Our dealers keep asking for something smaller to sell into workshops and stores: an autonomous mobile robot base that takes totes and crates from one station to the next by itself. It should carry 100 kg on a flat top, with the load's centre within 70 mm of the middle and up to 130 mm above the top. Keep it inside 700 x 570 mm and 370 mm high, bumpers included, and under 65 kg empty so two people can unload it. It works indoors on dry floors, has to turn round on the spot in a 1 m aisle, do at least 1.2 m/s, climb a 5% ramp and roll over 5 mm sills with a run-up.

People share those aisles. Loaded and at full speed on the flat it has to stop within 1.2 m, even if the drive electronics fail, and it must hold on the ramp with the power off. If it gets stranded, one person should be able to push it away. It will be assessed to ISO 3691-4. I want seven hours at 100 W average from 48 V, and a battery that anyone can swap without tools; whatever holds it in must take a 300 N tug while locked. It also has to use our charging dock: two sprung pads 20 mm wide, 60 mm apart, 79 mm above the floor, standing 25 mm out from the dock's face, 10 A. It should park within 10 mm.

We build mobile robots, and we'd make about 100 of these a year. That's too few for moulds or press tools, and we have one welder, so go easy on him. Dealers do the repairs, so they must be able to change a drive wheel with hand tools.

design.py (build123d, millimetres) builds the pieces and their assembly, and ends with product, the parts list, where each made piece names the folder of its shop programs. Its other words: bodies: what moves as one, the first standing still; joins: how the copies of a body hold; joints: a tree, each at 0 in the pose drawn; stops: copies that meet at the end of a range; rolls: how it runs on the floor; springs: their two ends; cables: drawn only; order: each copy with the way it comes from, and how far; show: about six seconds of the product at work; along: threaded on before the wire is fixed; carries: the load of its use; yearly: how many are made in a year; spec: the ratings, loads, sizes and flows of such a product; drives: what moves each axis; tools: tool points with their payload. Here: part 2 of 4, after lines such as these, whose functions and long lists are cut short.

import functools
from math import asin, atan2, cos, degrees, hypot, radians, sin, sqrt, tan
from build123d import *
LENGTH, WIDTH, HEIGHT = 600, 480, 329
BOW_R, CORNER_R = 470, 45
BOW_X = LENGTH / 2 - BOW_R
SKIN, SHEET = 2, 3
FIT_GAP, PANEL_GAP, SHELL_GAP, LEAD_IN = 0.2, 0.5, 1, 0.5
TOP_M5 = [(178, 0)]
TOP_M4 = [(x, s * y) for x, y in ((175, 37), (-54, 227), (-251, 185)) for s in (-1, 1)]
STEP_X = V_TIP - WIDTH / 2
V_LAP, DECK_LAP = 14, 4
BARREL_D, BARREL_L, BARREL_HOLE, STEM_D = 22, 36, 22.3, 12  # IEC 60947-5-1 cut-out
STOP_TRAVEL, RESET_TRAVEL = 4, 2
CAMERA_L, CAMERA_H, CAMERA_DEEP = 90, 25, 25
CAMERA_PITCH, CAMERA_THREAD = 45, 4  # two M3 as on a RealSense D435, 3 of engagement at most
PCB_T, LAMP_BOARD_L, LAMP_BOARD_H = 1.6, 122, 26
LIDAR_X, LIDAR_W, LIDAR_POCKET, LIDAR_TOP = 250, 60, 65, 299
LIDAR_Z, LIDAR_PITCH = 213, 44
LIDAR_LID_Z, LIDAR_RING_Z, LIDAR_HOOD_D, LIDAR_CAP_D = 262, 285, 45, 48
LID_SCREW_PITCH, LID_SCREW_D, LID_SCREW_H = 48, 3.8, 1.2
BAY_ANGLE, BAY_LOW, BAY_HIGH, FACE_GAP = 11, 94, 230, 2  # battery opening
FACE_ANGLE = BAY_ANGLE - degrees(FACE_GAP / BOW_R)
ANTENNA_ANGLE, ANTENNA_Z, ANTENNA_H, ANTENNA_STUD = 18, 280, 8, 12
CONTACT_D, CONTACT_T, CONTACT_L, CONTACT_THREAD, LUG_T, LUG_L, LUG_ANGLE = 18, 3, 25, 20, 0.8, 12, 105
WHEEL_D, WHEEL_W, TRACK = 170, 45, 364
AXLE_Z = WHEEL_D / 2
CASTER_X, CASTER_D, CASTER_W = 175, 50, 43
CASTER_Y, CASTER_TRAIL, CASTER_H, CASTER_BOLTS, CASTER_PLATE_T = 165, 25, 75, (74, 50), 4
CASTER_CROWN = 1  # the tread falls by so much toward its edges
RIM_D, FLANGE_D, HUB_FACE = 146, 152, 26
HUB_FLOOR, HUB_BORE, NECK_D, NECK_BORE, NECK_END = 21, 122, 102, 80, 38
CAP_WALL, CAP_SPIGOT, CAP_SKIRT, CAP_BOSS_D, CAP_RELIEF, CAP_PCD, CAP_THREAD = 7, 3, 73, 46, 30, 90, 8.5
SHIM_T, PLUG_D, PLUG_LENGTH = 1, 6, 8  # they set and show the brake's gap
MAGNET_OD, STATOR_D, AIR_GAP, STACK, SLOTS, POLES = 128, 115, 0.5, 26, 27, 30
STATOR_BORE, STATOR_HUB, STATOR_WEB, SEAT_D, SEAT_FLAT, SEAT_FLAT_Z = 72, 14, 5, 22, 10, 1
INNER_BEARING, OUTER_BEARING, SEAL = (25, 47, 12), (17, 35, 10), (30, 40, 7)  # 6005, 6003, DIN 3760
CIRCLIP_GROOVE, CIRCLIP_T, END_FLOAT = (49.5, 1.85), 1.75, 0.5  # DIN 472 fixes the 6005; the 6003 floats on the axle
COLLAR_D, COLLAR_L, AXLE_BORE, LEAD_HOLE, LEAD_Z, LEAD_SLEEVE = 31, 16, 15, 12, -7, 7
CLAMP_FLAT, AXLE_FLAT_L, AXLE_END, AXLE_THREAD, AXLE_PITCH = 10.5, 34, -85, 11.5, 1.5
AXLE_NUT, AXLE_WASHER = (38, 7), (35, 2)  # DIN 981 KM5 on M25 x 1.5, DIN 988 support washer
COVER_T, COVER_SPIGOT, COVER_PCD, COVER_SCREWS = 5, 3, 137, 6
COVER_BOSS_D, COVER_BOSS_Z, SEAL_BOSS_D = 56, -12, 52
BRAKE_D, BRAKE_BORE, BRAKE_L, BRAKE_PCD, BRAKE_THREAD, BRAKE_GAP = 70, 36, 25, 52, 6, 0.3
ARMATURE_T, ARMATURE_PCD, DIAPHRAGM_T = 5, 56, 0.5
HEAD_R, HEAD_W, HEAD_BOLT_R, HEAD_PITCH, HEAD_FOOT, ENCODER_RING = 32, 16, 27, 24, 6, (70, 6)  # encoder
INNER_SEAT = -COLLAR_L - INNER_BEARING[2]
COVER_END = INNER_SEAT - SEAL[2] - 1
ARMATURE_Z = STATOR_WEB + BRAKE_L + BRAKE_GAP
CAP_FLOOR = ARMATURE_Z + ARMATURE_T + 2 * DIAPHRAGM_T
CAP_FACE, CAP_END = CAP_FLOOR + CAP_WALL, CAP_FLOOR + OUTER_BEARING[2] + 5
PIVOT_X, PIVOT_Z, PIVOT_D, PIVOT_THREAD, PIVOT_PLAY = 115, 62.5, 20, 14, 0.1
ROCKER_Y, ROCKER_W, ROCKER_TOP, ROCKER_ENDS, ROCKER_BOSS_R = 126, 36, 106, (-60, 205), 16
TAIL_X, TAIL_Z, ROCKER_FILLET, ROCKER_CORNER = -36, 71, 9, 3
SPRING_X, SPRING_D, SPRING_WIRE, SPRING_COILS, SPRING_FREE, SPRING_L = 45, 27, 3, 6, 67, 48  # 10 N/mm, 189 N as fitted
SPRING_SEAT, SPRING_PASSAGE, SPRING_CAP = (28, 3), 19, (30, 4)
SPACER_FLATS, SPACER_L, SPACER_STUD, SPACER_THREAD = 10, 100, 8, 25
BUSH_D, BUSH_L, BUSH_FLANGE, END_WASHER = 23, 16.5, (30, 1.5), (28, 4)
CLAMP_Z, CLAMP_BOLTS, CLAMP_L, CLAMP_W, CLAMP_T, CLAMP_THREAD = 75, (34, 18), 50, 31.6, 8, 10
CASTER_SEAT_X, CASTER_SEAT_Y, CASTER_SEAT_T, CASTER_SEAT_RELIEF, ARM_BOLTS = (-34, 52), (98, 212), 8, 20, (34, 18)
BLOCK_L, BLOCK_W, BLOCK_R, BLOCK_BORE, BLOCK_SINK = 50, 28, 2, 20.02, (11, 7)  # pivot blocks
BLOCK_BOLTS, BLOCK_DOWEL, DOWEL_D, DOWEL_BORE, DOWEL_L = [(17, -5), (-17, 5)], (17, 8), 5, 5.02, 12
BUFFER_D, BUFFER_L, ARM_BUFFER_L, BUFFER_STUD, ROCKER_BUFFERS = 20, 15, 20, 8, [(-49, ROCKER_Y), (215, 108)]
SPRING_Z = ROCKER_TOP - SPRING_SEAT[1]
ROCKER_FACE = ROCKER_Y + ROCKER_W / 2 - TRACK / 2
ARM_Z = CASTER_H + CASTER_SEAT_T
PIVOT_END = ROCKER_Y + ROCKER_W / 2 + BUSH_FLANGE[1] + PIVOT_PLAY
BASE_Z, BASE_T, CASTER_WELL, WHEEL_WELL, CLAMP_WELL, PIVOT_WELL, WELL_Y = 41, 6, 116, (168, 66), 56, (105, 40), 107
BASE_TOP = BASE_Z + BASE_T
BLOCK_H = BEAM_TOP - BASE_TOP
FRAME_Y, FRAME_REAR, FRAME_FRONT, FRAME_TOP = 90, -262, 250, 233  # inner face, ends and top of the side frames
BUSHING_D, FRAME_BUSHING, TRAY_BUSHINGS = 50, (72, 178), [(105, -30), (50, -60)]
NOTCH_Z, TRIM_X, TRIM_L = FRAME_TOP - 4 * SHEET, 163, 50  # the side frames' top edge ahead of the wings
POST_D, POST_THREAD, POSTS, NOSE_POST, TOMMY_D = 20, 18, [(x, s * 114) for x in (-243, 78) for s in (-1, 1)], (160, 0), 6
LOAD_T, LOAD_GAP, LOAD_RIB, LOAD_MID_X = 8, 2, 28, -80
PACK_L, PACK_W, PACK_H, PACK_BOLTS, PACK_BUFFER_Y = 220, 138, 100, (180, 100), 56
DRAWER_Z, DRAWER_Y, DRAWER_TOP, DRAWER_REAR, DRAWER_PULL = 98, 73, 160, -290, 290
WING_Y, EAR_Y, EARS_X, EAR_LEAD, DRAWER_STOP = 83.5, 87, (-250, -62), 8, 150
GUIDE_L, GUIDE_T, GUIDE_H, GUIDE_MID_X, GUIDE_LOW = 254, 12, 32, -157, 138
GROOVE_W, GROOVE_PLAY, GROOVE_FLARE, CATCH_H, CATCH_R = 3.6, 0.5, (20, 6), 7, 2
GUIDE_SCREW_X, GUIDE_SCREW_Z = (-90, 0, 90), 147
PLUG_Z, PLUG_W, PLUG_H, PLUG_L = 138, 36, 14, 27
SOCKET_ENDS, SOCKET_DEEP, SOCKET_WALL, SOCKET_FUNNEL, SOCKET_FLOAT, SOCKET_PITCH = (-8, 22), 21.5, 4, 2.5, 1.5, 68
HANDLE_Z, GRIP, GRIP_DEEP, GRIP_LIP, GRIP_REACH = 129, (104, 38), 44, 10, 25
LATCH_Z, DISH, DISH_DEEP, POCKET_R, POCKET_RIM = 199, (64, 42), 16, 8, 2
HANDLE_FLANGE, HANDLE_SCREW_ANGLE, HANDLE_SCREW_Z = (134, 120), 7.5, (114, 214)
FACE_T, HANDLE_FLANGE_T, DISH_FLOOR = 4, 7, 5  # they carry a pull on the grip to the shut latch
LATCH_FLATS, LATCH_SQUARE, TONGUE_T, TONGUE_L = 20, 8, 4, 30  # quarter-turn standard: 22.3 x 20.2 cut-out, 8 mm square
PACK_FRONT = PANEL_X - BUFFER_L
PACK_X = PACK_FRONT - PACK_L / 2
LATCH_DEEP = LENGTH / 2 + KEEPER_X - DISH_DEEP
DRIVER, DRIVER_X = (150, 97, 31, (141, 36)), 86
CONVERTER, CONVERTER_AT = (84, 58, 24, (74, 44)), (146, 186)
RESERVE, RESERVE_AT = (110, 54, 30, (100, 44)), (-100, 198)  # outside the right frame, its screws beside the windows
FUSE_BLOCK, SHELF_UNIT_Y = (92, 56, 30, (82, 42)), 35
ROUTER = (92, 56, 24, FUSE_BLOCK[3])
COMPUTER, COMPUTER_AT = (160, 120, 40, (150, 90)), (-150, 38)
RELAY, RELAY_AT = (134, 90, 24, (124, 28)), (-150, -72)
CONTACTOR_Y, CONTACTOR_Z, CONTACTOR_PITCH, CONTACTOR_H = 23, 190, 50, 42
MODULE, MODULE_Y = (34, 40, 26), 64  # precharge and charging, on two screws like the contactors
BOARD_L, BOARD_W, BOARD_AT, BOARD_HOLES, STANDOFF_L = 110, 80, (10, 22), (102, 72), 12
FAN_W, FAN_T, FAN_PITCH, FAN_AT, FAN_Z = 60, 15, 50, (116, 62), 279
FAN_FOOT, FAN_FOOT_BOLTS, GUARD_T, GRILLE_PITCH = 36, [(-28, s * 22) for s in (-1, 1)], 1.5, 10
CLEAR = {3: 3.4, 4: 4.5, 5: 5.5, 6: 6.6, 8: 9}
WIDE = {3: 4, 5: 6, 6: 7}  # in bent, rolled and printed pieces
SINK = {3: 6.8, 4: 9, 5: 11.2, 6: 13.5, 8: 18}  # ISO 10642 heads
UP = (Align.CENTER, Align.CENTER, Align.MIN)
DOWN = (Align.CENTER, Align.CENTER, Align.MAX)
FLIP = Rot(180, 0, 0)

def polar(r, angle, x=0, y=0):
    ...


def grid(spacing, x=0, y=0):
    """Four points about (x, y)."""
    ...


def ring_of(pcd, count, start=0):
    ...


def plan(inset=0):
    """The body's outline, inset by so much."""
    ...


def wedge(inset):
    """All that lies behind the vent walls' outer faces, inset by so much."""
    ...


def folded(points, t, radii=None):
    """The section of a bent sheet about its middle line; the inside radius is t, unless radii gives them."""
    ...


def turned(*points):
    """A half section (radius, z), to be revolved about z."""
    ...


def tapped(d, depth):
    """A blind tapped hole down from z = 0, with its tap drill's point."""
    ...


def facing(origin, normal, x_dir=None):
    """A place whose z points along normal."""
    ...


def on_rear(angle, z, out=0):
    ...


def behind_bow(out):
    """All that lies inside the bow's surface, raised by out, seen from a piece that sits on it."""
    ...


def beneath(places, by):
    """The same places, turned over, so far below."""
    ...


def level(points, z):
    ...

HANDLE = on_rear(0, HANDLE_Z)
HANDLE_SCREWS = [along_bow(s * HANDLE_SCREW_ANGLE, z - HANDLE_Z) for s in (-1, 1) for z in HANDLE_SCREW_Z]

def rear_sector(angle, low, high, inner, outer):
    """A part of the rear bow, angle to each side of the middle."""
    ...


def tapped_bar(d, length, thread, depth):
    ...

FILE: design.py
def make_load_frame():
    """It lies on the five posts, inside the shell's rim, and bears the top plate."""
    edge = SKIN + LOAD_GAP
    with BuildPart() as frame:
        with BuildSketch() as sketch:
            add(plan(edge) & wedge(edge))
            with Locations([(STEP_X, s * WIDTH / 2) for s in (-1, 1)]):
                RectangleRounded(2 * V_LAP + 8, 2 * (edge + SKIN + 1), 2, mode=Mode.SUBTRACT)
            with BuildSketch(mode=Mode.PRIVATE) as windows:
                add(plan(edge + LOAD_RIB) & wedge(edge + LOAD_RIB))
                with Locations([(0, s * POSTS[0][1]) for s in (-1, 1)]):
                    Rectangle(LENGTH, LOAD_RIB + 4, mode=Mode.SUBTRACT)
                with Locations((LOAD_MID_X, 0)):
                    Rectangle(LOAD_RIB, WIDTH, mode=Mode.SUBTRACT)
                with Locations((POSTS[0][0] + LOAD_RIB / 2, 0)):
                    Rectangle(LENGTH, WIDTH, align=(Align.MAX, Align.CENTER), mode=Mode.SUBTRACT)
                with Locations((POSTS[-1][0] + LOAD_RIB, 0)):
                    Rectangle(LENGTH, WIDTH, align=(Align.MIN, Align.CENTER), mode=Mode.SUBTRACT)
                with Locations([(POSTS[0][0], s * WIDTH / 2) for s in (-1, 1)]):
                    Rectangle(3 * LOAD_RIB, WIDTH / 2, mode=Mode.SUBTRACT)
                fillet(windows.vertices(), 8)
            add(windows.sketch, mode=Mode.SUBTRACT)
        extrude(amount=LOAD_T)
        with Locations([(x, y, LOAD_T) for x, y in [*POSTS, NOSE_POST]]):
            CounterSinkHole(CLEAR[8] / 2, SINK[8] / 2, LOAD_T, 90)
        for d, points in ((5, TOP_M5), (4, TOP_M4)):
            with Locations(points):
                Hole(d / 2)
    return frame.part


# ---------------------------------------------------------------- suspension, all of it


def rocker_profile():
    """Seen from the right: the tail over its buffer, the clamp's face, the pivot's boss, and the arm over the caster."""
    (rear, front), r = ROCKER_ENDS, ROCKER_BOSS_R
    hollow = [(TAIL_X + CLAMP_Z - TAIL_Z, CLAMP_Z), (PIVOT_X - r, CLAMP_Z), (PIVOT_X + r, ARM_Z)]
    corners = [(front, ARM_Z), (front, ROCKER_TOP), (rear, ROCKER_TOP), (rear, TAIL_Z), (TAIL_X, TAIL_Z)]
    with BuildSketch() as sketch:
        with BuildLine():
            Polyline((PIVOT_X + r, PIVOT_Z), hollow[2], *corners, *hollow[:2], (PIVOT_X - r, PIVOT_Z))
            ThreePointArc((PIVOT_X - r, PIVOT_Z), (PIVOT_X, PIVOT_Z - r), (PIVOT_X + r, PIVOT_Z))
        make_face()
        fillet([sketch.vertices().sort_by_distance(p)[0] for p in hollow], ROCKER_FILLET)
        fillet([sketch.vertices().sort_by_distance(p)[0] for p in corners[1:3]], ROCKER_CORNER)
    return sketch.sketch


ROCKER_BORES = [(INNER_BEARING[0], 0, AXLE_Z), (BUSH_D, PIVOT_X, PIVOT_Z)]


def make_rocker():
    """The axle's flat stands 0.5 proud of its underside, for the clamp plate to press on."""
    with BuildPart() as rocker:
        extrude(Plane.XZ * rocker_profile(), ROCKER_W / 2, both=True)
        for d, x, z in ROCKER_BORES:
            with Locations([facing((x, s * ROCKER_W / 2, z), (0, s, 0)) for s in (-1, 1)]):
                CounterSinkHole(d / 2, d / 2 + LEAD_IN, ROCKER_W, 90)
        with Locations(beneath(level(grid(CLAMP_BOLTS), CLAMP_Z), 0)):
            add(tapped(5, CLAMP_THREAD), mode=Mode.SUBTRACT)
        with Locations(grid(ARM_BOLTS, CASTER_X)):
            Hole(CLEAR[6] / 2)
        with Locations((SPRING_X, 0, ROCKER_TOP)):
            CounterBoreHole(SPRING_PASSAGE / 2, SPRING_SEAT[0] / 2, SPRING_SEAT[1], ROCKER_TOP - CLAMP_Z)
    return rocker.part


def make_rocker_spring():
    return tube(SPRING_D - 2 * SPRING_WIRE, SPRING_D, SPRING_L)


def make_spring_spacer():
    """It stands in the base plate, passes through the rocker, and holds the spring's cap down."""
    with BuildPart() as spacer:
        with BuildSketch():
            RegularPolygon(SPACER_FLATS / 2, 6, major_radius=False, rotation=30)
        extrude(amount=SPACER_L)
        Cylinder(6 / 2, SPACER_STUD, align=DOWN)
        with Locations((0, 0, SPACER_L)):
            Hole(6 / 2, SPACER_THREAD)
    return spacer.part


def spring_cap_profile():
    """From the spigot's end to the top; z = 0 lies on the spring."""
    (across, t), spigot, end = SPRING_CAP, SPRING_D / 2 - SPRING_WIRE - 0.25, BASE_TOP + SPACER_L - SPRING_Z - SPRING_L
    return [(spigot - 1, end), (spigot, end + 1), (spigot, 0), (across / 2, 0), (across / 2, t - LEAD_IN), (across / 2 - LEAD_IN, t)]


def make_spring_cap():
    """Its long screw draws the spring down to its fitted length."""
    profile = spring_cap_profile()
    with BuildPart() as cap:
        revolve(turned((0, profile[0][1]), *profile, (0, SPRING_CAP[1])), Axis.Z)
        with Locations((0, 0, SPRING_CAP[1])):
            CounterSinkHole(CLEAR[6] / 2, SINK[6] / 2, counter_sink_angle=90)
    return cap.part


def make_clamp_plate():
    """Its screws take 2 N m, and press it on the axle's flat with 8 kN."""
    with BuildPart() as plate:
        with BuildSketch():
            RectangleRounded(CLAMP_L, CLAMP_W, 3)
        extrude(amount=CLAMP_T)
        with Locations([FLIP * Pos(*p) for p in grid(CLAMP_BOLTS)]):
            CounterSinkHole(CLEAR[5] / 2, SINK[5] / 2, CLAMP_T, 90)
    return plate.part


CASTER_SEAT_HOLES = grid(CASTER_BOLTS[::-1], 0, -CASTER_Y) + grid(ARM_BOLTS, 0, -ROCKER_Y)


def make_caster_seat():
    """It hangs under the rocker's arm; its inner front corner meets the arm's buffer, and its inner rear one is rounded to pass the pivot block. The left one lies upside down."""
    (rear, front), (inner, outer) = CASTER_SEAT_X, CASTER_SEAT_Y
    with BuildPart() as seat:
        with BuildSketch() as sketch:
            with Locations(((rear + front) / 2, -(inner + outer) / 2)):
                Rectangle(front - rear, outer - inner)
            corners = sketch.vertices().sort_by_distance((rear, -inner))
            fillet(corners[1:], 6)
            fillet(sketch.vertices().sort_by_distance((rear, -inner))[0], CASTER_SEAT_RELIEF)
        extrude(amount=CASTER_SEAT_T)
        with Locations(CASTER_SEAT_HOLES):
            Hole(6 / 2)
    return seat.part


def make_pivot_shaft():
    """Both rockers swing on it, which keeps the drive wheels parallel."""
    return tapped_bar(PIVOT_D, 2 * PIVOT_END, 6, PIVOT_THREAD)


def make_pivot_block():
    """A dowel in each block squares the shaft on the base plate."""
    with BuildPart() as block:
        Box(BLOCK_L, BLOCK_W, BLOCK_H, align=UP)
        fillet(block.edges().filter_by(Axis.Y), BLOCK_R)
        with Locations([facing((0, s * BLOCK_W / 2, PIVOT_Z - BASE_TOP), (0, s, 0)) for s in (-1, 1)]):
            CounterSinkHole(BLOCK_BORE / 2, BLOCK_BORE / 2 + LEAD_IN, BLOCK_W, 90)
        with Locations(level(BLOCK_BOLTS, BLOCK_H)):
            CounterBoreHole(CLEAR[6] / 2, BLOCK_SINK[0] / 2, BLOCK_SINK[1], BLOCK_H)
        with Locations(BLOCK_DOWEL):
            Hole(DOWEL_BORE / 2)
        with Locations((0, 0, BLOCK_H)):
            Hole(5 / 2, BLOCK_H / 2)
    return block.part


def tube(bore, outside, length):
    with BuildPart() as ring:
        Cylinder(outside / 2, length, align=UP)
        Hole(bore / 2)
    return ring.part


def make_pivot_bush():
    """z = 0 lies under its flange."""
    across, t = BUSH_FLANGE
    with BuildPart() as bush:
        Cylinder(across / 2, t, align=UP)
        Cylinder((BUSH_D + 0.05) / 2, BUSH_L - t, align=DOWN)
        Hole((PIVOT_D + 0.06) / 2)
    return bush.part


def make_end_washer():
    across, t = END_WASHER
    with BuildPart() as washer:
        Cylinder(across / 2, t, align=UP)
        with Locations((0, 0, t)):
            CounterSinkHole(CLEAR[6] / 2, SINK[6] / 2, t, 90)
    return washer.part


def make_buffer(length):
    with BuildPart() as buffer:
        Cylinder(BUFFER_D / 2, length, align=UP)
        Cylinder(6 / 2, BUFFER_STUD, align=DOWN)
    return buffer.part


# ---------------------------------------------------------------- hub drive, its inside

# The bearings' turning outer rings are pressed in; their inner rings stand still under the load, and slip on to the axle.
# The axle's nut takes 40 N m, and clamps the 6005's inner ring and the seal's sleeve between collar and rocker with 8 kN.
G6, N7, STATOR_PRESS = 0.014, 0.02, 0.045  # the bearings' seats and bores lie so much under their size, the stator's seat so much over
TYRE_BOND, SEAL_PRESS, SPIGOT_PLAY = 0.1, 0.2, 0.04
AXLE_SEATS = [(INNER_BEARING[0] - G6, AXLE_END + AXLE_THREAD, -COLLAR_L), (SEAT_D + STATOR_PRESS, 0, HUB_FLOOR - END_FLOAT),
              (OUTER_BEARING[0] - G6, HUB_FLOOR - END_FLOAT, CAP_FLOOR + OUTER_BEARING[2])]


def axle_profile(stock=0):
    """From the threaded end outward; stock is left on the seats' diameters for grinding."""
    (d, start, end), collar = AXLE_SEATS[0], COLLAR_D / 2
    to_grind = [(d / 2, start), ((d + stock) / 2, start + stock)] if stock else []
    rising = [(d / 2 - 1, AXLE_END), (d / 2, AXLE_END + 1), *to_grind, ((d + stock) / 2, end), (collar - LEAD_IN, end), (collar, end + LEAD_IN)]
    steps = [(COLLAR_D, 0), *((d + stock, end) for d, start, end in AXLE_SEATS[1:])]
    falling = [p for k, (d, z) in enumerate(steps) for p in [(d / 2, steps[k - 1][1])] * (k > 0) + [(d / 2, z - LEAD_IN), (d / 2 - LEAD_IN, z)]]
    return rising, falling


AXLE_BORE_END, AXLE_FLAT_Z = -4, ROCKER_FACE - ROCKER_W / 2


def make_axle():
    """Hollow for the leads; one flat takes the stator's torque, the other gives it to the clamp, and is long enough for the nut to draw the axle home."""
    rising, falling = axle_profile()
    bore = AXLE_BORE / 2
    with BuildPart() as axle:
        inside = [(0, AXLE_BORE_END + bore / tan(radians(59))), (bore, AXLE_BORE_END), (bore, AXLE_END + LEAD_IN), (bore + LEAD_IN, AXLE_END)]
        revolve(turned(*inside, *rising, *falling, (0, falling[-1][1])), Axis.Z)
        with Locations((0, -CLAMP_FLAT, AXLE_FLAT_Z)):
            Box(COLLAR_D, 5, AXLE_FLAT_L, align=(Align.CENTER, Align.MAX, Align.CENTER), mode=Mode.SUBTRACT)
        with Locations((0, -SEAT_FLAT, SEAT_FLAT_Z)):
            Box(COLLAR_D, 5, HUB_FLOOR, align=(Align.CENTER, Align.MAX, Align.MIN), mode=Mode.SUBTRACT)
        with Locations(facing((0, 0, LEAD_Z), (0, 1, 0))):
            Hole(LEAD_HOLE / 2)
    return axle.part


def make_axle_nut():
    """z = 0 is the face that bears."""
    across, height = AXLE_NUT
    with BuildPart() as nut:
        add(tube(INNER_BEARING[0], across, height))
        chamfer(nut.faces().sort_by(Axis.Z)[-1].outer_wire().edges(), 2)
        with PolarLocations(across / 2, 4):
            Box(4, 5, height, align=UP, mode=Mode.SUBTRACT)
    return nut.part


COVER_THREAD, JACK_HOLES = 9, ring_of(COVER_PCD, 3, 180 / COVER_SCREWS)
ARMATURE_BOLTS, ARMATURE_RIVETS = ring_of(ARMATURE_PCD, 3), ring_of(ARMATURE_PCD, 3, 60)
CAP_BOLTS = ring_of(CAP_PCD, 6)
GAUGE_HOLES = [Rot(0, 0, angle) * facing((NECK_D / 2, 0, ARMATURE_Z - BRAKE_GAP / 2), (1, 0, 0)) for angle in (30, 150, 270)]
NECK_WALL = (NECK_D - NECK_BORE) / 2


def hub_profile():
    """The outside from the motor's end, and the inside from the motor's end."""
    rim, neck, edge = RIM_D / 2, NECK_BORE / 2, WHEEL_W / 2
    outside = [(rim - 1, -edge), (rim, 1 - edge), (rim, edge), (FLANGE_D / 2, edge), (FLANGE_D / 2, HUB_FACE - 1), (FLANGE_D / 2 - 1, HUB_FACE),
               (NECK_D / 2, HUB_FACE), (NECK_D / 2, NECK_END - LEAD_IN), (NECK_D / 2 - LEAD_IN, NECK_END)]
    inside = [(MAGNET_OD / 2 + LEAD_IN, -edge), (MAGNET_OD / 2, LEAD_IN - edge), (MAGNET_OD / 2, STACK / 2), (HUB_BORE / 2, STACK / 2), (HUB_BORE / 2, HUB_FLOOR),
              (neck, HUB_FLOOR), (neck, NECK_END - LEAD_IN), (neck + LEAD_IN, NECK_END)]
    return outside, inside


def make_hub():
    """Its neck houses the brake; three plugged holes in it let a feeler into the brake's gap."""
    outside, inside = hub_profile()
    with BuildPart() as hub:
        revolve(turned(*outside, *inside[::-1]), Axis.Z)
        with Locations([Pos(p.X, p.Y, -WHEEL_W / 2) * FLIP for p in ring_of(COVER_PCD, COVER_SCREWS)]):
            add(tapped(4, COVER_THREAD), mode=Mode.SUBTRACT)
        with Locations(level(CAP_BOLTS, NECK_END)):
            add(tapped(4, CAP_THREAD), mode=Mode.SUBTRACT)
        with Locations(GAUGE_HOLES):
            Hole(PLUG_D / 2, NECK_WALL + 1)
    return hub.part


def make_brake_shim():
    """Chosen from a set of 0.5 to 1.5 in steps of 0.1, to give a gap of 0.25 to 0.35; a thinner one takes up wear."""
    with BuildPart() as shim:
        add(tube(NECK_BORE + PANEL_GAP, NECK_D - 2 * LEAD_IN, SHIM_T))
        with Locations(CAP_BOLTS):
            Hole(CLEAR[4] / 2)
    return shim.part


def cap_profile():
    """The spigot and flange from the skirt's end, the inside from there, and the outside from the bearing's boss."""
    spigot, rim, boss, seat = (NECK_BORE - SPIGOT_PLAY) / 2, NECK_D / 2, CAP_BOSS_D / 2, (OUTER_BEARING[1] - N7) / 2
    start, floor = CAP_FLOOR - CAP_SPIGOT, CAP_FLOOR + OUTER_BEARING[2]
    front = [(spigot - LEAD_IN, start), (spigot, start + LEAD_IN), (spigot, NECK_END + SHIM_T), (rim, NECK_END + SHIM_T)]
    inside = [(CAP_SKIRT / 2, start), (CAP_SKIRT / 2, CAP_FLOOR), (seat + LEAD_IN, CAP_FLOOR), (seat, CAP_FLOOR + LEAD_IN), (seat, floor),
              (CAP_RELIEF / 2, floor), (CAP_RELIEF / 2, floor + 2)]
    back = [(boss - 2, CAP_END), (boss, CAP_END - 2), (boss, CAP_FACE), (rim - LEAD_IN, CAP_FACE), (rim, CAP_FACE - LEAD_IN)]
    return front, inside, back


def make_brake_cap():
    """It carries the armature and the floating bearing, and comes off for shimming while the motor stays shut."""
    front, inside, back = cap_profile()
    with BuildPart() as cap:
        revolve(turned(*front, *back[::-1], (0, CAP_END), (0, inside[-1][1]), *inside[::-1]), Axis.Z)
        with Locations(level(CAP_BOLTS, CAP_FACE)):
            CounterSinkHole(CLEAR[4] / 2, SINK[4] / 2, CAP_WALL, 90)
        with Locations(ARMATURE_BOLTS):
            Hole(4 / 2, CAP_END)
    return cap.part


COVER_BACK, COVER_FRONT = -WHEEL_W / 2 - COVER_T, COVER_SPIGOT - WHEEL_W / 2


def cover_profile():
    """The motor side and the bore from the bearing's boss, and the rocker side from the seal's boss."""
    boss, spigot, rim, seat, seal = COVER_BOSS_D / 2, (MAGNET_OD - SPIGOT_PLAY) / 2, FLANGE_D / 2, (INNER_BEARING[1] - N7) / 2, SEAL[1] / 2
    front = [(boss - LEAD_IN, COVER_BOSS_Z), (boss, COVER_BOSS_Z - LEAD_IN), (boss, COVER_FRONT), (spigot - LEAD_IN, COVER_FRONT), (spigot, COVER_FRONT - LEAD_IN),
             (spigot, -WHEEL_W / 2), (rim, -WHEEL_W / 2)]
    bore = [(seat + LEAD_IN, COVER_BOSS_Z), (seat, COVER_BOSS_Z - LEAD_IN), (seat, INNER_SEAT), (seal, INNER_SEAT), (seal, COVER_END + LEAD_IN), (seal + LEAD_IN, COVER_END)]
    back = [(SEAL_BOSS_D / 2 - LEAD_IN, COVER_END), (SEAL_BOSS_D / 2, COVER_END + LEAD_IN), (SEAL_BOSS_D / 2, COVER_BACK), (rim - 1, COVER_BACK), (rim, COVER_BACK + 1)]
    return front, bore, back


def make_hub_cover():
    """Screws in its three M4 jacking holes let the hub down against the magnets' pull, on guide studs, and lift it off again."""
    front, bore, back = cover_profile()
    with BuildPart() as cover:
        revolve(turned(*bore, *back, *front[::-1]), Axis.Z)
        with Locations((0, 0, -COLLAR_L)):
            Cylinder(CIRCLIP_GROOVE[0] / 2, CIRCLIP_GROOVE[1], align=UP, mode=Mode.SUBTRACT)
        for d, points in ((CLEAR[4], ring_of(COVER_PCD, COVER_SCREWS)), (4, JACK_HOLES)):
            with Locations(points):
                Hole(d / 2)
    return cover.part


def make_circlip():
    r = CIRCLIP_GROOVE[0] / 2
    with BuildPart() as circlip:
        with BuildSketch():
            Circle(r)
            with Locations((1, 0)):
                Circle(r - 3.4, mode=Mode.SUBTRACT)
            with Locations([polar(r - 3.4, s * 20) for s in (-1, 1)]):
                Circle(3)
                Circle(2.5 / 2, mode=Mode.SUBTRACT)
            Rectangle(r, 9, align=(Align.MIN, Align.CENTER), mode=Mode.SUBTRACT)
        extrude(amount=CIRCLIP_T)
    return circlip.part


def make_tyre():
    with BuildPart() as tyre:
        with BuildSketch(Plane.XZ) as section:
            with Locations((WHEEL_D / 2, 0)):
                Rectangle((WHEEL_D - RIM_D - TYRE_BOND) / 2, WHEEL_W, align=(Align.MAX, Align.CENTER))
            fillet(section.vertices().group_by(Axis.X)[-1], 4)
        revolve(axis=Axis.Z)
    return tyre.part


BRAKE_BOLTS = ring_of(BRAKE_PCD, 4, 45)

HEAD_BOLTS = [(s * HEAD_PITCH / 2, HEAD_BOLT_R) for s in (-1, 1)]
BRAKE_LEAD = (1.6, -27)


def make_stator():
    """Laminations and windings on a spider, ordered with a flatted bore and the holes for brake and encoder."""
    with BuildPart() as stator:
        with BuildSketch():
            Circle(STATOR_D / 2)
            with PolarLocations(STATOR_D / 2, SLOTS):
                Rectangle(6, 2.5, mode=Mode.SUBTRACT)
        extrude(amount=STACK / 2, both=True)
        with BuildSketch():
            with PolarLocations(47, SLOTS):
                RectangleRounded(16, 8, 2)
        extrude(amount=STACK / 2 + 4, both=True)
        Hole(STATOR_BORE / 2)
        Cylinder(STATOR_BORE / 2, STATOR_WEB, align=UP)
        Cylinder(16, STATOR_HUB, align=UP)
        Hole(SEAT_D / 2)
        with Locations((0, -SEAT_FLAT - 0.05, SEAT_FLAT_Z)):
            Box(12, 2, STATOR_HUB - SEAT_FLAT_Z, align=(Align.CENTER, Align.MAX, Align.MIN))
        for d, points in ((CLEAR[4], BRAKE_BOLTS), (3, HEAD_BOLTS), (6, [BRAKE_LEAD])):
            with Locations(points):
                Hole(d / 2)
    return stator.part


def make_magnet_ring():
    bore = STATOR_D / 2 + AIR_GAP
    with BuildPart() as ring:
        with BuildSketch():
            Circle(MAGNET_OD / 2 - 0.025)
            Circle(bore, mode=Mode.SUBTRACT)
            with PolarLocations(bore, POLES):
                Rectangle(5, 1.5, mode=Mode.SUBTRACT)
        extrude(amount=STACK / 2, both=True)
    return ring.part


def make_brake_magnet():
    """The screws stay in its back plate; coil and magnet fill the 18 beyond, potted a little under the two pole faces."""
    with BuildPart() as brake:
        add(tube(BRAKE_BORE, BRAKE_D, BRAKE_L))
        with Locations(BRAKE_BOLTS):
            Hole(4 / 2, BRAKE_THREAD)
        with Locations((0, 0, BRAKE_L - 0.5)):
            add(tube(BRAKE_BORE + 8, BRAKE_D - 5, 0.5), mode=Mode.SUBTRACT)
    return brake.part


def make_brake_armature():
    """It hangs on the spring's rivets, clear of the screws' heads. A permanent magnet draws it across the gap, unless the coil cancels its field."""
    with BuildPart() as armature:
        add(tube(BRAKE_BORE, BRAKE_D, ARMATURE_T))
        for d, points in ((9, ARMATURE_BOLTS), (4, ARMATURE_RIVETS)):
            with Locations(points):
                Hole(d / 2)
    return armature.part


def make_brake_spring():
    """A flat ring that is screwed to the cap on three spacers and riveted to the armature between them: it passes the torque and bends by the gap."""
    with BuildPart() as spring:
        add(tube(2 * ARMATURE_PCD - BRAKE_D, BRAKE_D, DIAPHRAGM_T))
        with Locations(ARMATURE_RIVETS):
            Cylinder(4 / 2, ARMATURE_T - 1, align=DOWN)
        with Locations(ARMATURE_BOLTS):
            Cylinder(4, 2 * DIAPHRAGM_T, align=UP)
            Hole(4.1 / 2)
    return spring.part


def make_encoder_ring():
    return tube(COVER_BOSS_D + 0.05, *ENCODER_RING)


def make_encoder_head():
    """It stands on the stator's web; two separate sensors side by side read the ring's face across 0.5, each on a lead of its own."""
    with BuildPart() as head:
        with Locations((0, HEAD_BOLT_R)):
            Box(HEAD_PITCH + 7, 8, HEAD_FOOT, align=DOWN)
        with Locations((0, HEAD_R)):
            Box(HEAD_W, 5, -COVER_FRONT - ENCODER_RING[1] - 0.5, align=DOWN)
        with Locations(HEAD_BOLTS):
            Hole(CLEAR[3] / 2)
    return head.part


def bearing_rings(bore, outside, width):
    step = 0.16 * (outside - bore)
    return tube(bore, bore + 2 * step, width), tube(bore + 2 * step + 0.4, outside, width)


def make_shaft_seal():
    bore, outside, width = SEAL[0] / 2, (SEAL[1] + SEAL_PRESS) / 2, SEAL[2]
    with BuildPart() as seal:
        revolve(turned((bore + 1, 0), (outside, 0), (outside, width), (outside - 2, width), (outside - 2, 2), (bore + 2.5, 2), (bore + 2.5, width - 1), (bore, width - 2)), Axis.Z)
    return seal.part


# ---------------------------------------------------------------- casters

RACE_D, RACE_Z, FORK_T, CASTER_AXLE = 56, 65, 4, 12


def make_caster_plate():
    with BuildPart() as plate:
        with BuildSketch(Plane.XY.offset(CASTER_H)):
            RectangleRounded(CASTER_BOLTS[0] + 16, CASTER_BOLTS[1] + 16, 8)
            with Locations(grid(CASTER_BOLTS)):
                Circle(CLEAR[6] / 2, mode=Mode.SUBTRACT)
        extrude(amount=-CASTER_PLATE_T)
        revolve(turned((0, CASTER_H), (RACE_D / 2, CASTER_H), (RACE_D / 2, RACE_Z), (6, RACE_Z), (6, RACE_Z - 6.1), (10, RACE_Z - 6.1), (10, RACE_Z - 9), (0, RACE_Z - 9)), Axis.Z)
    return plate.part


def make_caster_fork():
    """The wheel trails toward -x."""
    inner = CASTER_W / 2 + 0.5
    with BuildPart() as fork:
        with BuildSketch(Plane.XZ):
            Polygon((-16, RACE_Z - 1), (-CASTER_TRAIL - 10, CASTER_D / 2), (-CASTER_TRAIL + 8, CASTER_D / 2 - 6), (16, RACE_Z - 1), align=None)
            with Locations((-CASTER_TRAIL, CASTER_D / 2)):
                Circle(10.5)
        extrude(amount=inner + FORK_T, both=True)
        Box(CASTER_WELL, 2 * inner, RACE_Z - 6, align=UP, mode=Mode.SUBTRACT)
        with Locations((0, 0, RACE_Z - 6)):
            Cylinder(RACE_D / 2 + 3, 6, align=UP)
            Hole(6.05, 7)
        with Locations(Pos(-CASTER_TRAIL, 0, CASTER_D / 2) * Rot(90, 0, 0)):
            Cylinder(CASTER_AXLE / 2, 2 * (inner + FORK_T + 2))
    return fork.part


def make_caster_wheel():
    """The crowned tread bears on its middle, so that the tyres' grip swivels it under the full load."""
    edge, half = CASTER_D / 2 - CASTER_CROWN, CASTER_W / 2
    with BuildPart() as wheel:
        with BuildSketch(Plane.XZ) as section:
            with BuildLine():
                ThreePointArc((edge, -half), (CASTER_D / 2, 0), (edge, half))
                Polyline((edge, half), (0, half), (0, -half), (edge, -half))
            make_face()
            fillet(section.vertices().group_by(Axis.X)[-1], 1.5)
        revolve(axis=Axis.Z)
        Hole(CASTER_AXLE / 2 + 0.05)
    return wheel.part


# ---------------------------------------------------------------- battery drawer, all of it


def make_drawer():
    """Its wings slide on the guides; the ears at their ends reach into the grooves."""
    y, low, high = DRAWER_Y - SHEET / 2, DRAWER_Z + SHEET / 2, DRAWER_TOP - SHEET / 2
    (rear_ear, front_ear), front = EARS_X, PACK_FRONT - 1
    with BuildPart() as drawer:
        section = folded([(-EAR_Y, high), (-y, high), (-y, low), (y, low), (y, high), (EAR_Y, high)], SHEET)
        extrude(Plane.YZ.offset(DRAWER_REAR) * section, front - DRAWER_REAR, (1, 0, 0))
        with BuildSketch(Plane.XY.offset(DRAWER_TOP)):
            Polygon((rear_ear, EAR_Y), (rear_ear + EAR_LEAD, WING_Y), (front_ear, WING_Y), (front_ear, EAR_Y), align=None)
            Polygon((front - EAR_LEAD, EAR_Y), (front, WING_Y), (front, EAR_Y), align=None)
            mirror(about=Plane.XZ)
        extrude(amount=-SHEET, mode=Mode.SUBTRACT)
        with Locations((DRAWER_REAR, 0, DRAWER_TOP)):
            Box(12, WIDTH, 6 * SHEET, mode=Mode.SUBTRACT)
        with BuildSketch(Plane.XY.offset(DRAWER_Z)):
            with Locations((-BOW_X, 0)):
                Circle(BOW_R - FACE_T - FIT_GAP)
            with Locations((DRAWER_REAR, 0)):
                Rectangle(40, PACK_W - 8, align=(Align.MAX, Align.CENTER), mode=Mode.INTERSECT)
        extrude(amount=SHEET)
        with Locations(grid(PACK_BOLTS, PACK_X)):
            Hole(CLEAR[5] / 2)
    return drawer.part


POCKETS = [(HANDLE_Z, GRIP), (LATCH_Z, DISH)]


def pocket_mouths(grow):
    """The grip's mouth and the latch's dish, grown by so much."""
    with BuildSketch() as sketch:
        for z, (width, height) in POCKETS:
            with Locations((0, z - HANDLE_Z)):
                RectangleRounded(width + 2 * grow, height + 2 * grow, POCKET_R + grow)
    return sketch.sketch


def latch_hole():
    with BuildSketch() as sketch:
        Circle(BARREL_HOLE / 2)
        Rectangle(LATCH_FLATS + FIT_GAP, BARREL_HOLE + 1, mode=Mode.INTERSECT)
    return sketch.sketch


def make_drawer_face():
    """Its windows are cut before it is rolled, so their sides stand square to the bow."""
    grow = POCKET_RIM + PANEL_GAP
    with BuildPart() as face:
        add(rear_sector(FACE_ANGLE, BAY_LOW + FACE_GAP, BAY_HIGH - FACE_GAP, -FACE_T, 0))
        for z, (width, height) in POCKETS:
            for out in (-GRIP_LIP, GRIP_LIP):
                with BuildSketch(Plane(on_rear(0, z, out))):
                    RectangleRounded((width + 2 * grow) * (BOW_R + out) / (BOW_R - 2 * SHEET), height + 2 * grow, POCKET_R + grow)
            loft(ruled=True, mode=Mode.SUBTRACT)
        with Locations([HANDLE * at for at in HANDLE_SCREWS]):
            Hole(WIDE[3] / 2, 2 * SHEET)
    return face.part


def make_handle():
    """Sunk behind the drawer's face: a pocket in which four fingers hook behind a lip, and a dish that takes the latch's knob."""
    cup = Pos(0, GRIP_REACH / 2)
    with BuildPart() as handle:
        with BuildSketch():
            with Locations((0, sum(HANDLE_SCREW_Z) / 2 - HANDLE_Z)):
                RectangleRounded(*HANDLE_FLANGE, 5)
        extrude(amount=-2 * GRIP_LIP)
        add(behind_bow(-FACE_T - HANDLE_FLANGE_T), mode=Mode.SUBTRACT)
        with Locations(HANDLE_SCREWS):
            Cylinder(4.5, 5 * SHEET, align=DOWN)
        with BuildSketch():
            with Locations(cup):
                RectangleRounded(GRIP[0] + 2 * SHEET, GRIP[1] + GRIP_REACH + 2 * SHEET, POCKET_R + SHEET)
        extrude(amount=-GRIP_DEEP - SHEET)
        extrude(pocket_mouths(SHEET), -DISH_DEEP - DISH_FLOOR)
        add(behind_bow(-FACE_T), mode=Mode.INTERSECT)
        extrude(pocket_mouths(POCKET_RIM), -GRIP_LIP)
        add(behind_bow(0), mode=Mode.INTERSECT)
        extrude(pocket_mouths(0), -DISH_DEEP, mode=Mode.SUBTRACT)
        with BuildSketch(Plane.XY.offset(-GRIP_LIP)):
            with Locations(cup):
                RectangleRounded(GRIP[0], GRIP[1] + GRIP_REACH, POCKET_R)
        extrude(amount=GRIP_LIP - GRIP_DEEP, mode=Mode.SUBTRACT)
        extrude(Pos(0, LATCH_Z - HANDLE_Z) * latch_hole(), -2 * DISH_DEEP, mode=Mode.SUBTRACT)
        with Locations(HANDLE_SCREWS):
            Hole(2.7 / 2, 5 * SHEET)
    return handle.part


RUN_Y, CATCH_X = DRAWER_TOP - SHEET - GUIDE_LOW, GUIDE_MID_X - EARS_X[1] + DRAWER_STOP
REBATE_DEEP, GROOVE_DEEP = (y - FRAME_Y + GUIDE_T for y in (WING_Y + GROOVE_PLAY + FIT_GAP, EAR_Y + GROOVE_PLAY))


def flared(y, way):
    """One flank of the guide's groove, from mouth to mouth; way is 1 for the upper one."""
    mouth, (length, rise) = GUIDE_L / 2, GROOVE_FLARE
    return [(-mouth, y + way * rise), (length - mouth, y), (mouth - length, y), (mouth, y + way * rise)]


def make_drawer_guide():
    """It lies on the side frame with z = 0. As the drawer's weight passes its end, the front ear rises into the notch and stops there;
    the drawer comes right out only when its handle is lifted."""
    with BuildPart() as guide:
        Box(GUIDE_L, GUIDE_H, GUIDE_T, align=(Align.CENTER, Align.MIN, Align.MIN))
        with BuildSketch(Plane.XY.offset(GUIDE_T)):
            Polygon(*flared(RUN_Y, -1), (GUIDE_L / 2, GUIDE_H), (-GUIDE_L / 2, GUIDE_H), align=None)
        extrude(amount=-REBATE_DEEP, mode=Mode.SUBTRACT)
        with BuildSketch(Plane.XY.offset(GUIDE_T)):
            Polygon(*flared(RUN_Y, -1), *flared(RUN_Y + GROOVE_W, 1)[::-1], align=None)
            with Locations((0, RUN_Y)):
                RectangleRounded(2 * CATCH_X, CATCH_H, CATCH_R, align=(Align.CENTER, Align.MIN))
        extrude(amount=-GROOVE_DEEP, mode=Mode.SUBTRACT)
        with Locations([(x, GUIDE_SCREW_Z - GUIDE_LOW, GUIDE_T) for x in GUIDE_SCREW_X]):
            CounterSinkHole(CLEAR[4] / 2, SINK[4] / 2, GUIDE_T, 90)
    return guide.part


def make_battery_pack():
    with BuildPart() as pack:
        Box(PACK_L, PACK_W, PACK_H, align=UP)
        fillet(pack.edges().filter_by(Axis.X), 4)
        with Locations((PACK_L / 2, 0, PLUG_Z - DRAWER_Z - SHEET)):
            Box(PLUG_L, PLUG_W - 0.6, PLUG_H - 0.6, align=(Align.MIN, Align.CENTER, Align.CENTER))
        chamfer(pack.faces().sort_by(Axis.X)[-1].edges(), 1.5)
        with Locations(grid(PACK_BOLTS)):
            Hole(5 / 2, 10)
    return pack.part


def round_plug(margin):
    with BuildSketch() as sketch:
        RectangleRounded(PLUG_W + 2 * margin, PLUG_H + 2 * margin, 2)
    return sketch.sketch


def make_battery_socket():
    """It floats in its frame and finds the plug by its funnel; the plug stops short of its floor."""
    mouth, back = SOCKET_ENDS
    with BuildPart() as socket:
        extrude(Pos(0, 0, mouth) * round_plug(SOCKET_WALL), back - mouth)
        extrude(Pos(0, 0, FIT_GAP) * round_plug(2 * SOCKET_WALL), SHEET)
        with Locations((0, 0, mouth)):
            Box(PLUG_W, PLUG_H, SOCKET_DEEP, align=UP, mode=Mode.SUBTRACT)
        chamfer(socket.faces().sort_by(Axis.Z)[0].inner_wires()[0].edges(), SOCKET_FUNNEL)
    return socket.part


def make_socket_frame():
    with BuildPart() as frame:
        with BuildSketch():
            RectangleRounded(SOCKET_PITCH + 14, PLUG_H + 2 * (2 * SOCKET_WALL + SOCKET_FLOAT + SHEET), 3)
            add(round_plug(SOCKET_WALL + SOCKET_FLOAT), mode=Mode.SUBTRACT)
        extrude(amount=2 * SHEET)
        extrude(round_plug(2 * SOCKET_WALL + SOCKET_FLOAT), SHEET + FIT_GAP, mode=Mode.SUBTRACT)
        with Locations([(s * SOCKET_PITCH / 2, 0) for s in (-1, 1)]):
            Hole(CLEAR[4] / 2)
    return frame.part


def make_latch_body():
    with BuildPart() as body:
        revolve(turned((6.05, 3), (13, 3), (14, 2), (14, 0), (BARREL_D / 2, 0), (BARREL_D / 2, 0.1 - LATCH_DEEP), (6.05, 0.1 - LATCH_DEEP)), Axis.Z)
        with Locations([(s * (LATCH_FLATS / 2 + 1), 0) for s in (-1, 1)]):
            Box(2, BARREL_D, LATCH_DEEP, align=DOWN, mode=Mode.SUBTRACT)
    return body.part


def make_latch_knob():
    with BuildPart() as knob:
        revolve(turned((0, 6), (11, 6), (11, 3), (6, 3), (6, -LATCH_DEEP), (0, -LATCH_DEEP)), Axis.Z)
        with BuildSketch(Plane.XY.offset(6)):
            SlotOverall(34, 6, rotation=90)
        extrude(amount=DISH_DEEP - 6)
        with Locations((0, 0, -LATCH_DEEP)):
            Box(LATCH_SQUARE, LATCH_SQUARE, TONGUE_T - 0.2, align=DOWN)
            Hole(5 / 2, 10)
    return knob.part


def make_latch_tongue():
    with BuildPart() as tongue:
        with BuildSketch():
            SlotCenterPoint((0, TONGUE_L / 2 - 5), (0, TONGUE_L - 10), 20)
            Rectangle(LATCH_SQUARE + 0.1, LATCH_SQUARE + 0.1, mode=Mode.SUBTRACT)
        extrude(amount=-TONGUE_T)
    return tongue.part


# ---------------------------------------------------------------- sensors and buttons


def make_lidar_housing():
    with BuildPart() as housing:
        with BuildSketch():
            RectangleRounded(LIDAR_W, LIDAR_W, 5)
        extrude(amount=LIDAR_LID_Z - LIDAR_Z)
        with Locations(grid((LIDAR_PITCH, LIDAR_PITCH))):
            Hole(3 / 2, 8)
    return housing.part


LID_SCREWS = level(grid((LID_SCREW_PITCH, LID_SCREW_PITCH)), 2 - LID_SCREW_H)


def make_lidar_lid():
    with BuildPart() as lid:
        with BuildSketch():
            RectangleRounded(LIDAR_W, LIDAR_W, 5)
        extrude(amount=2)
        chamfer(lid.faces().sort_by(Axis.Z)[-1].edges(), 0.8)
        with Locations(LID_SCREWS):
            Cylinder(LID_SCREW_D / 2 + 0.3, LID_SCREW_H, align=UP, mode=Mode.SUBTRACT)
    return lid.part


def make_lidar_lid_screw():
    with BuildPart() as head:
        Cylinder(LID_SCREW_D / 2, LID_SCREW_H, align=UP)
        fillet(head.edges().sort_by(Axis.Z)[-1], 0.6)
        with BuildSketch(Plane.XY.offset(LID_SCREW_H)):
            RegularPolygon(0.65, 6, major_radius=False)
        extrude(amount=-0.8, mode=Mode.SUBTRACT)
    return head.part


def make_lidar_window():
    with BuildPart() as window:
        Cone(LIDAR_HOOD_D / 2 - 0.5, LIDAR_HOOD_D / 2, LIDAR_RING_Z - LIDAR_LID_Z - 2, align=UP)
    return window.part


def make_lidar_light():
    with BuildPart() as light:
        Cone(LIDAR_HOOD_D / 2, LIDAR_HOOD_D / 2 + 0.5, 2, align=UP)
    return light.part


def make_lidar_cap():
    with BuildPart() as cap:
        Cone(LIDAR_HOOD_D / 2 + 0.5, LIDAR_CAP_D / 2, LIDAR_TOP - LIDAR_RING_Z - 2, align=UP)
        fillet(cap.edges().sort_by(Axis.Z)[-1], 0.8)
    return cap.part


def make_camera_case():
    """z = 0 is its front."""
    with BuildPart() as case:
        with BuildSketch():
            SlotOverall(CAMERA_L, CAMERA_H)
        extrude(amount=-CAMERA_DEEP)
        fillet(case.faces().sort_by(Axis.Z)[-1].edges(), 1)
        with BuildSketch():
            SlotOverall(CAMERA_L - 10, CAMERA_H - 9)
        extrude(amount=-2, mode=Mode.SUBTRACT)
        with Locations([(s * CAMERA_PITCH / 2, 0, -CAMERA_DEEP) for s in (-1, 1)]):
            Hole(3 / 2, CAMERA_THREAD)
    return case.part


def make_camera_glass():
    with BuildPart() as glass:
        with BuildSketch():
            SlotOverall(CAMERA_L - 10, CAMERA_H - 9)
        extrude(amount=-2)
        for x, d in ((-20, 7), (0, 10), (20, 7)):
            with Locations((x, 0)):
                Hole(d / 2, 1)
                with Locations((0, 0, -1)):
                    Cone(d / 2 - 1, d / 4 - 0.5, 0.8, align=UP)
    return glass.part


def button_body(collar, room):
    """A threaded barrel under a collar (radius, height), with room for the stem."""
    with BuildPart() as body:
        revolve(turned((0, -BARREL_L), (BARREL_D / 2, -BARREL_L), (BARREL_D / 2, 0), *collar, *room, (0, room[-1][1])), Axis.Z)
    return body.part


def make_main_switch_body():
    r = STEM_D / 2 + 0.05
    return button_body([(21, 0), (21, 3), (19.5, 5), (16, 6), (14.5, 9), (13, 13), (10, 15)], [(r, 15), (r, 12), (r + 2, 12), (r + 2, 2)])


def make_main_switch_knob():
    r = STEM_D / 2
    with BuildPart() as knob:
        revolve(turned((0, 2 + STOP_TRAVEL), (r + 1.9, 2 + STOP_TRAVEL), (r + 1.9, 12), (r, 12), (r, 20), (12, 20), (17.5, 22), (17.5, 26.5), (16.5, 27.5), (0, 28)), Axis.Z)
    return knob.part


def make_stop_body():
    r = STEM_D / 2 + 0.05
    return button_body([(20, 0), (20, 6), (19, 7)], [(r, 7), (r, 4), (r + 2, 4), (r + 2, -6)])


def make_stop_cap():
    r, neck = STEM_D / 2, 7 + STOP_TRAVEL
    with BuildPart() as cap:
        revolve(turned((0, STOP_TRAVEL - 6), (r + 1.9, STOP_TRAVEL - 6), (r + 1.9, 4), (r, 4), (r, neck), (14.5, neck), (14.5, 21), (20, 23), (20, 27), (18.5, 28.5),
                       (15, 28.5), (14.5, 28), (0, 28.5)), Axis.Z)
    return cap.part


def make_reset_body():
    r = STEM_D / 2 + 0.05
    return button_body([(14, 0), (14, 9), (13.5, 10)], [(12.1, 10), (12.1, 4), (r, 4), (r, 2), (r + 2, 2), (r + 2, -4)])


def make_reset_cap():
    r, under = STEM_D / 2, 4 + RESET_TRAVEL
    with BuildPart() as cap:
        revolve(turned((0, RESET_TRAVEL - 4), (r + 1.9, RESET_TRAVEL - 4), (r + 1.9, 2), (r, 2), (r, under), (12, under), (12, 10), (11.5, 10.5), (0, 10.5)), Axis.Z)
    return cap.part


def make_release_body():
    r = STEM_D / 2 + 0.05
    return button_body([(14, 0), (14, 2), (13.5, 2.5)], [(9.1, 2.5), (9.1, -4), (r, -4), (r, -6), (r + 2, -6), (r + 2, -12)])


def make_release_cap():
    r, under = STEM_D / 2, RESET_TRAVEL - 4
    with BuildPart() as cap:
        revolve(turned((0, RESET_TRAVEL - 12), (r + 1.9, RESET_TRAVEL - 12), (r + 1.9, -6), (r, -6), (r, under), (9, under), (9, 2), (8.5, 2.5), (0, 2.5)), Axis.Z)
    return cap.part


# ---------------------------------------------------------------- electrical units, all of them

EAR, PLUG_OUT = 10, 6


def cased(unit, ports, fins=0):
    """A case on a flange with four holes; ports are the mouths of its keyed sockets."""
    length, width, height, holes = unit
    with BuildPart() as case:
        with BuildSketch():
            RectangleRounded(length, width, 3)
            with Locations(grid(holes)):
                Circle(CLEAR[4] / 2, mode=Mode.SUBTRACT)
        extrude(amount=SHEET)
        with BuildSketch():
            RectangleRounded(length - 2 * EAR, width, 2)
        extrude(amount=height)
        if fins:
            with Locations((0, 0, height)):
                with GridLocations(0, (width - 14) / fins, 1, fins):
                    Box(length - 4 * EAR, 4, 6, align=DOWN, mode=Mode.SUBTRACT)
        with Locations(ports):
            Box(9, 9, PLUG_OUT, align=DOWN)
    return case.part


def port_row(count, y, pitch=12):
    return [((k - (count - 1) / 2) * pitch, y) for k in range(count)]


def on_top(unit, points):
    return level(points, unit[2] + PLUG_OUT)


DRIVER_PORTS = on_top(DRIVER, [(s * x, 10) for s in (-1, 1) for x in (58, 43, 30)] + port_row(6, -30, 20))
CONVERTER_PORTS = on_top(CONVERTER, port_row(5, 0))
FUSE_PORTS = on_top(FUSE_BLOCK, port_row(4, 10, 16) + port_row(4, -15, 16) + port_row(1, -2.5))
ROUTER_PORTS = on_top(ROUTER, port_row(4, 0, 16))
COMPUTER_PORTS = [facing((x, y, COMPUTER[2] / 2), (0, 1, 0)) for x, y in port_row(6, COMPUTER[1] / 2 + PLUG_OUT, 20)]  # on its left side, where its long plugs have room
RELAY_PORTS = on_top(RELAY, [p for y in (-22, 0, 22) for p in port_row(4, y, 20)])
RELAY_PORTS += [facing((RELAY[0] / 2 - EAR + PLUG_OUT, y, RELAY[2] / 2), (1, 0, 0)) for y in (0, 28, -28)]  # the encoders' and the reserve battery's, on its front end
RESERVE_PORT = facing((RESERVE[0] / 2 - EAR + PLUG_OUT, 0, RESERVE[2] / 2), (1, 0, 0))
MODULE_PORTS = on_top(MODULE, grid((16, 20)))
CONTACTOR_PORTS = [(-9, 9), (9, 9), (0, -10)]


def make_motor_driver():
    return cased(DRIVER, DRIVER_PORTS)


def make_converter():
    return cased(CONVERTER, CONVERTER_PORTS)


def make_reserve_battery():
    return cased(RESERVE, [RESERVE_PORT])


def make_fuse_block():
    return cased(FUSE_BLOCK, FUSE_PORTS)


def make_router():
    return cased(ROUTER, ROUTER_PORTS)


def make_computer():
    return cased(COMPUTER, COMPUTER_PORTS, fins=12)


def make_safety_relay():
    return cased(RELAY, RELAY_PORTS)


def make_contactor():
    with BuildPart() as contactor:
        with BuildSketch():
            SlotOverall(CONTACTOR_PITCH + 12, 14, rotation=90)
            with Locations([(0, s * CONTACTOR_PITCH / 2) for s in (-1, 1)]):
                Circle(CLEAR[4] / 2, mode=Mode.SUBTRACT)
        extrude(amount=SHEET)
        Cylinder(19, CONTACTOR_H - PLUG_OUT, align=UP)
        with Locations(CONTACTOR_PORTS):
            Cylinder(4, CONTACTOR_H, align=UP)
    return contactor.part


def make_module():
    with BuildPart() as module:
        with BuildSketch():
            RectangleRounded(MODULE[0], CONTACTOR_PITCH + 12, 3)
            with Locations([(0, s * CONTACTOR_PITCH / 2) for s in (-1, 1)]):
                Circle(CLEAR[4] / 2, mode=Mode.SUBTRACT)
        extrude(amount=SHEET)
        Box(*MODULE, align=UP)
        with Locations(MODULE_PORTS):
            Box(9, 9, PLUG_OUT, align=DOWN)
    return module.part


BOARD_PORTS = {  # the middles of the board's plugs
    "supply": (-38, 33), "safety": (-22, 33), "left lamp": (-6, 33), "right lamp": (8, 33), "fan": (22, 33), "dock": (36, 33),
    "computer": (-34, -33), "driver": (-19, -33), "battery": (0, -33), "main switch": (19, -33)}


def make_control_board():
    with BuildPart() as board:
        Box(BOARD_L, BOARD_W, PCB_T, align=UP)
        with Locations(grid(BOARD_HOLES)):
            Hole(3.2 / 2)
    return board.part


def make_fan():
    with BuildPart() as fan:
        with BuildSketch():
            RectangleRounded(FAN_W, FAN_W, 4)
            Circle(FAN_W / 2 - 2, mode=Mode.SUBTRACT)
            Circle(12)
            with PolarLocations(20, 7):
                Rectangle(19, 1.5, rotation=20)
            with Locations(grid((FAN_PITCH, FAN_PITCH))):
                Circle(CLEAR[4] / 2, mode=Mode.SUBTRACT)
        extrude(amount=FAN_T)
    return fan.part


def make_fan_guard():
    with BuildPart() as guard:
        with BuildSketch():
            for r in (27, 20, 13, 6):
                Circle(r)
                Circle(r - GUARD_T, mode=Mode.SUBTRACT)
            for angle in (-45, 45):
                Rectangle(FAN_PITCH * sqrt(2), GUARD_T, rotation=angle)
            with Locations(grid((FAN_PITCH, FAN_PITCH))):
                Circle(4)
                Circle(CLEAR[4] / 2, mode=Mode.SUBTRACT)
        extrude(amount=GUARD_T)
    return guard.part


def make_antenna():
    with BuildPart() as antenna:
        Cylinder(20, ANTENNA_H, align=UP)
        fillet(antenna.edges().sort_by(Axis.Z)[-1], 6)
        Cylinder(ANTENNA_STUD / 2, 12, align=DOWN)
    return antenna.part


def make_cable_bushing():
    r = BUSHING_D / 2
    with BuildPart() as bushing:
        barb = [(r - 0.5, -9), (r + 0.4, -SHEET - 0.6), (r + 0.4, -SHEET - 0.1), (r - 0.1, -SHEET - 0.1)]
        revolve(turned((r - 1.1, -9), *barb, (r - 0.1, 0), (r + 2.5, 0), (r + 2.5, 1.5), (r - 0.5, 1.5), (r - 1.1, 0.8)), Axis.Z)
        with PolarLocations(r, 12):
            Box(6, 1.5, 9, align=DOWN, mode=Mode.SUBTRACT)
    return bushing.part


def make_cable_saddle():
    """The cables run through it along x."""
    with BuildPart() as saddle:
        with BuildSketch(Plane.YZ):
            with Locations((0, 8)):
                RectangleRounded(19, 16, 2.5)
                RectangleRounded(16, 13, 1, mode=Mode.SUBTRACT)
        extrude(amount=2.5, both=True)
        Box(16, 19, 1.5, align=UP)
    return saddle.part


def make_edge_trim():
    """z = 0 is the sheet's edge."""
    with BuildPart() as trim:
        with BuildSketch(Plane.YZ):
            with Locations((0, -1.5)):
                RectangleRounded(SHEET + 2, 6, 0.8)
            Rectangle(SHEET, 6, align=(Align.CENTER, Align.MAX), mode=Mode.SUBTRACT)
        extrude(amount=TRIM_L / 2, both=True)
    return trim.part


def make_ring_lug():
    with BuildPart() as lug:
        with BuildSketch():
            Circle(5)
            Rectangle(5, LUG_L, align=(Align.CENTER, Align.MIN))
            Circle(5.3 / 2, mode=Mode.SUBTRACT)
        extrude(amount=LUG_T)
        with BuildSketch(Plane.XZ.offset(-LUG_L)):
            with Locations((0, 2.7)):
                Circle(2.6)
        extrude(amount=LUG_L / 2)
    return lug.part


def make_antistatic_strap():
    with BuildPart() as strap:
        extrude(Plane.XZ * folded([(12, BASE_Z - 1), (-16, BASE_Z - 1), (-50, 1.1), (-75, 1.1)], 2, [8, 8]), 10, both=True)
        Hole(CLEAR[5] / 2)
    return strap.part


# ---------------------------------------------------------------- standard parts

HEADS = {"ISO4762": {3: (5.5, 3), 4: (7, 4), 6: (10, 6), 8: (13, 8)}, "ISO7380": {3: (5.7, 1.65), 4: (7.6, 2.2), 5: (9.5, 2.75), 6: (10.5, 3.3)}}
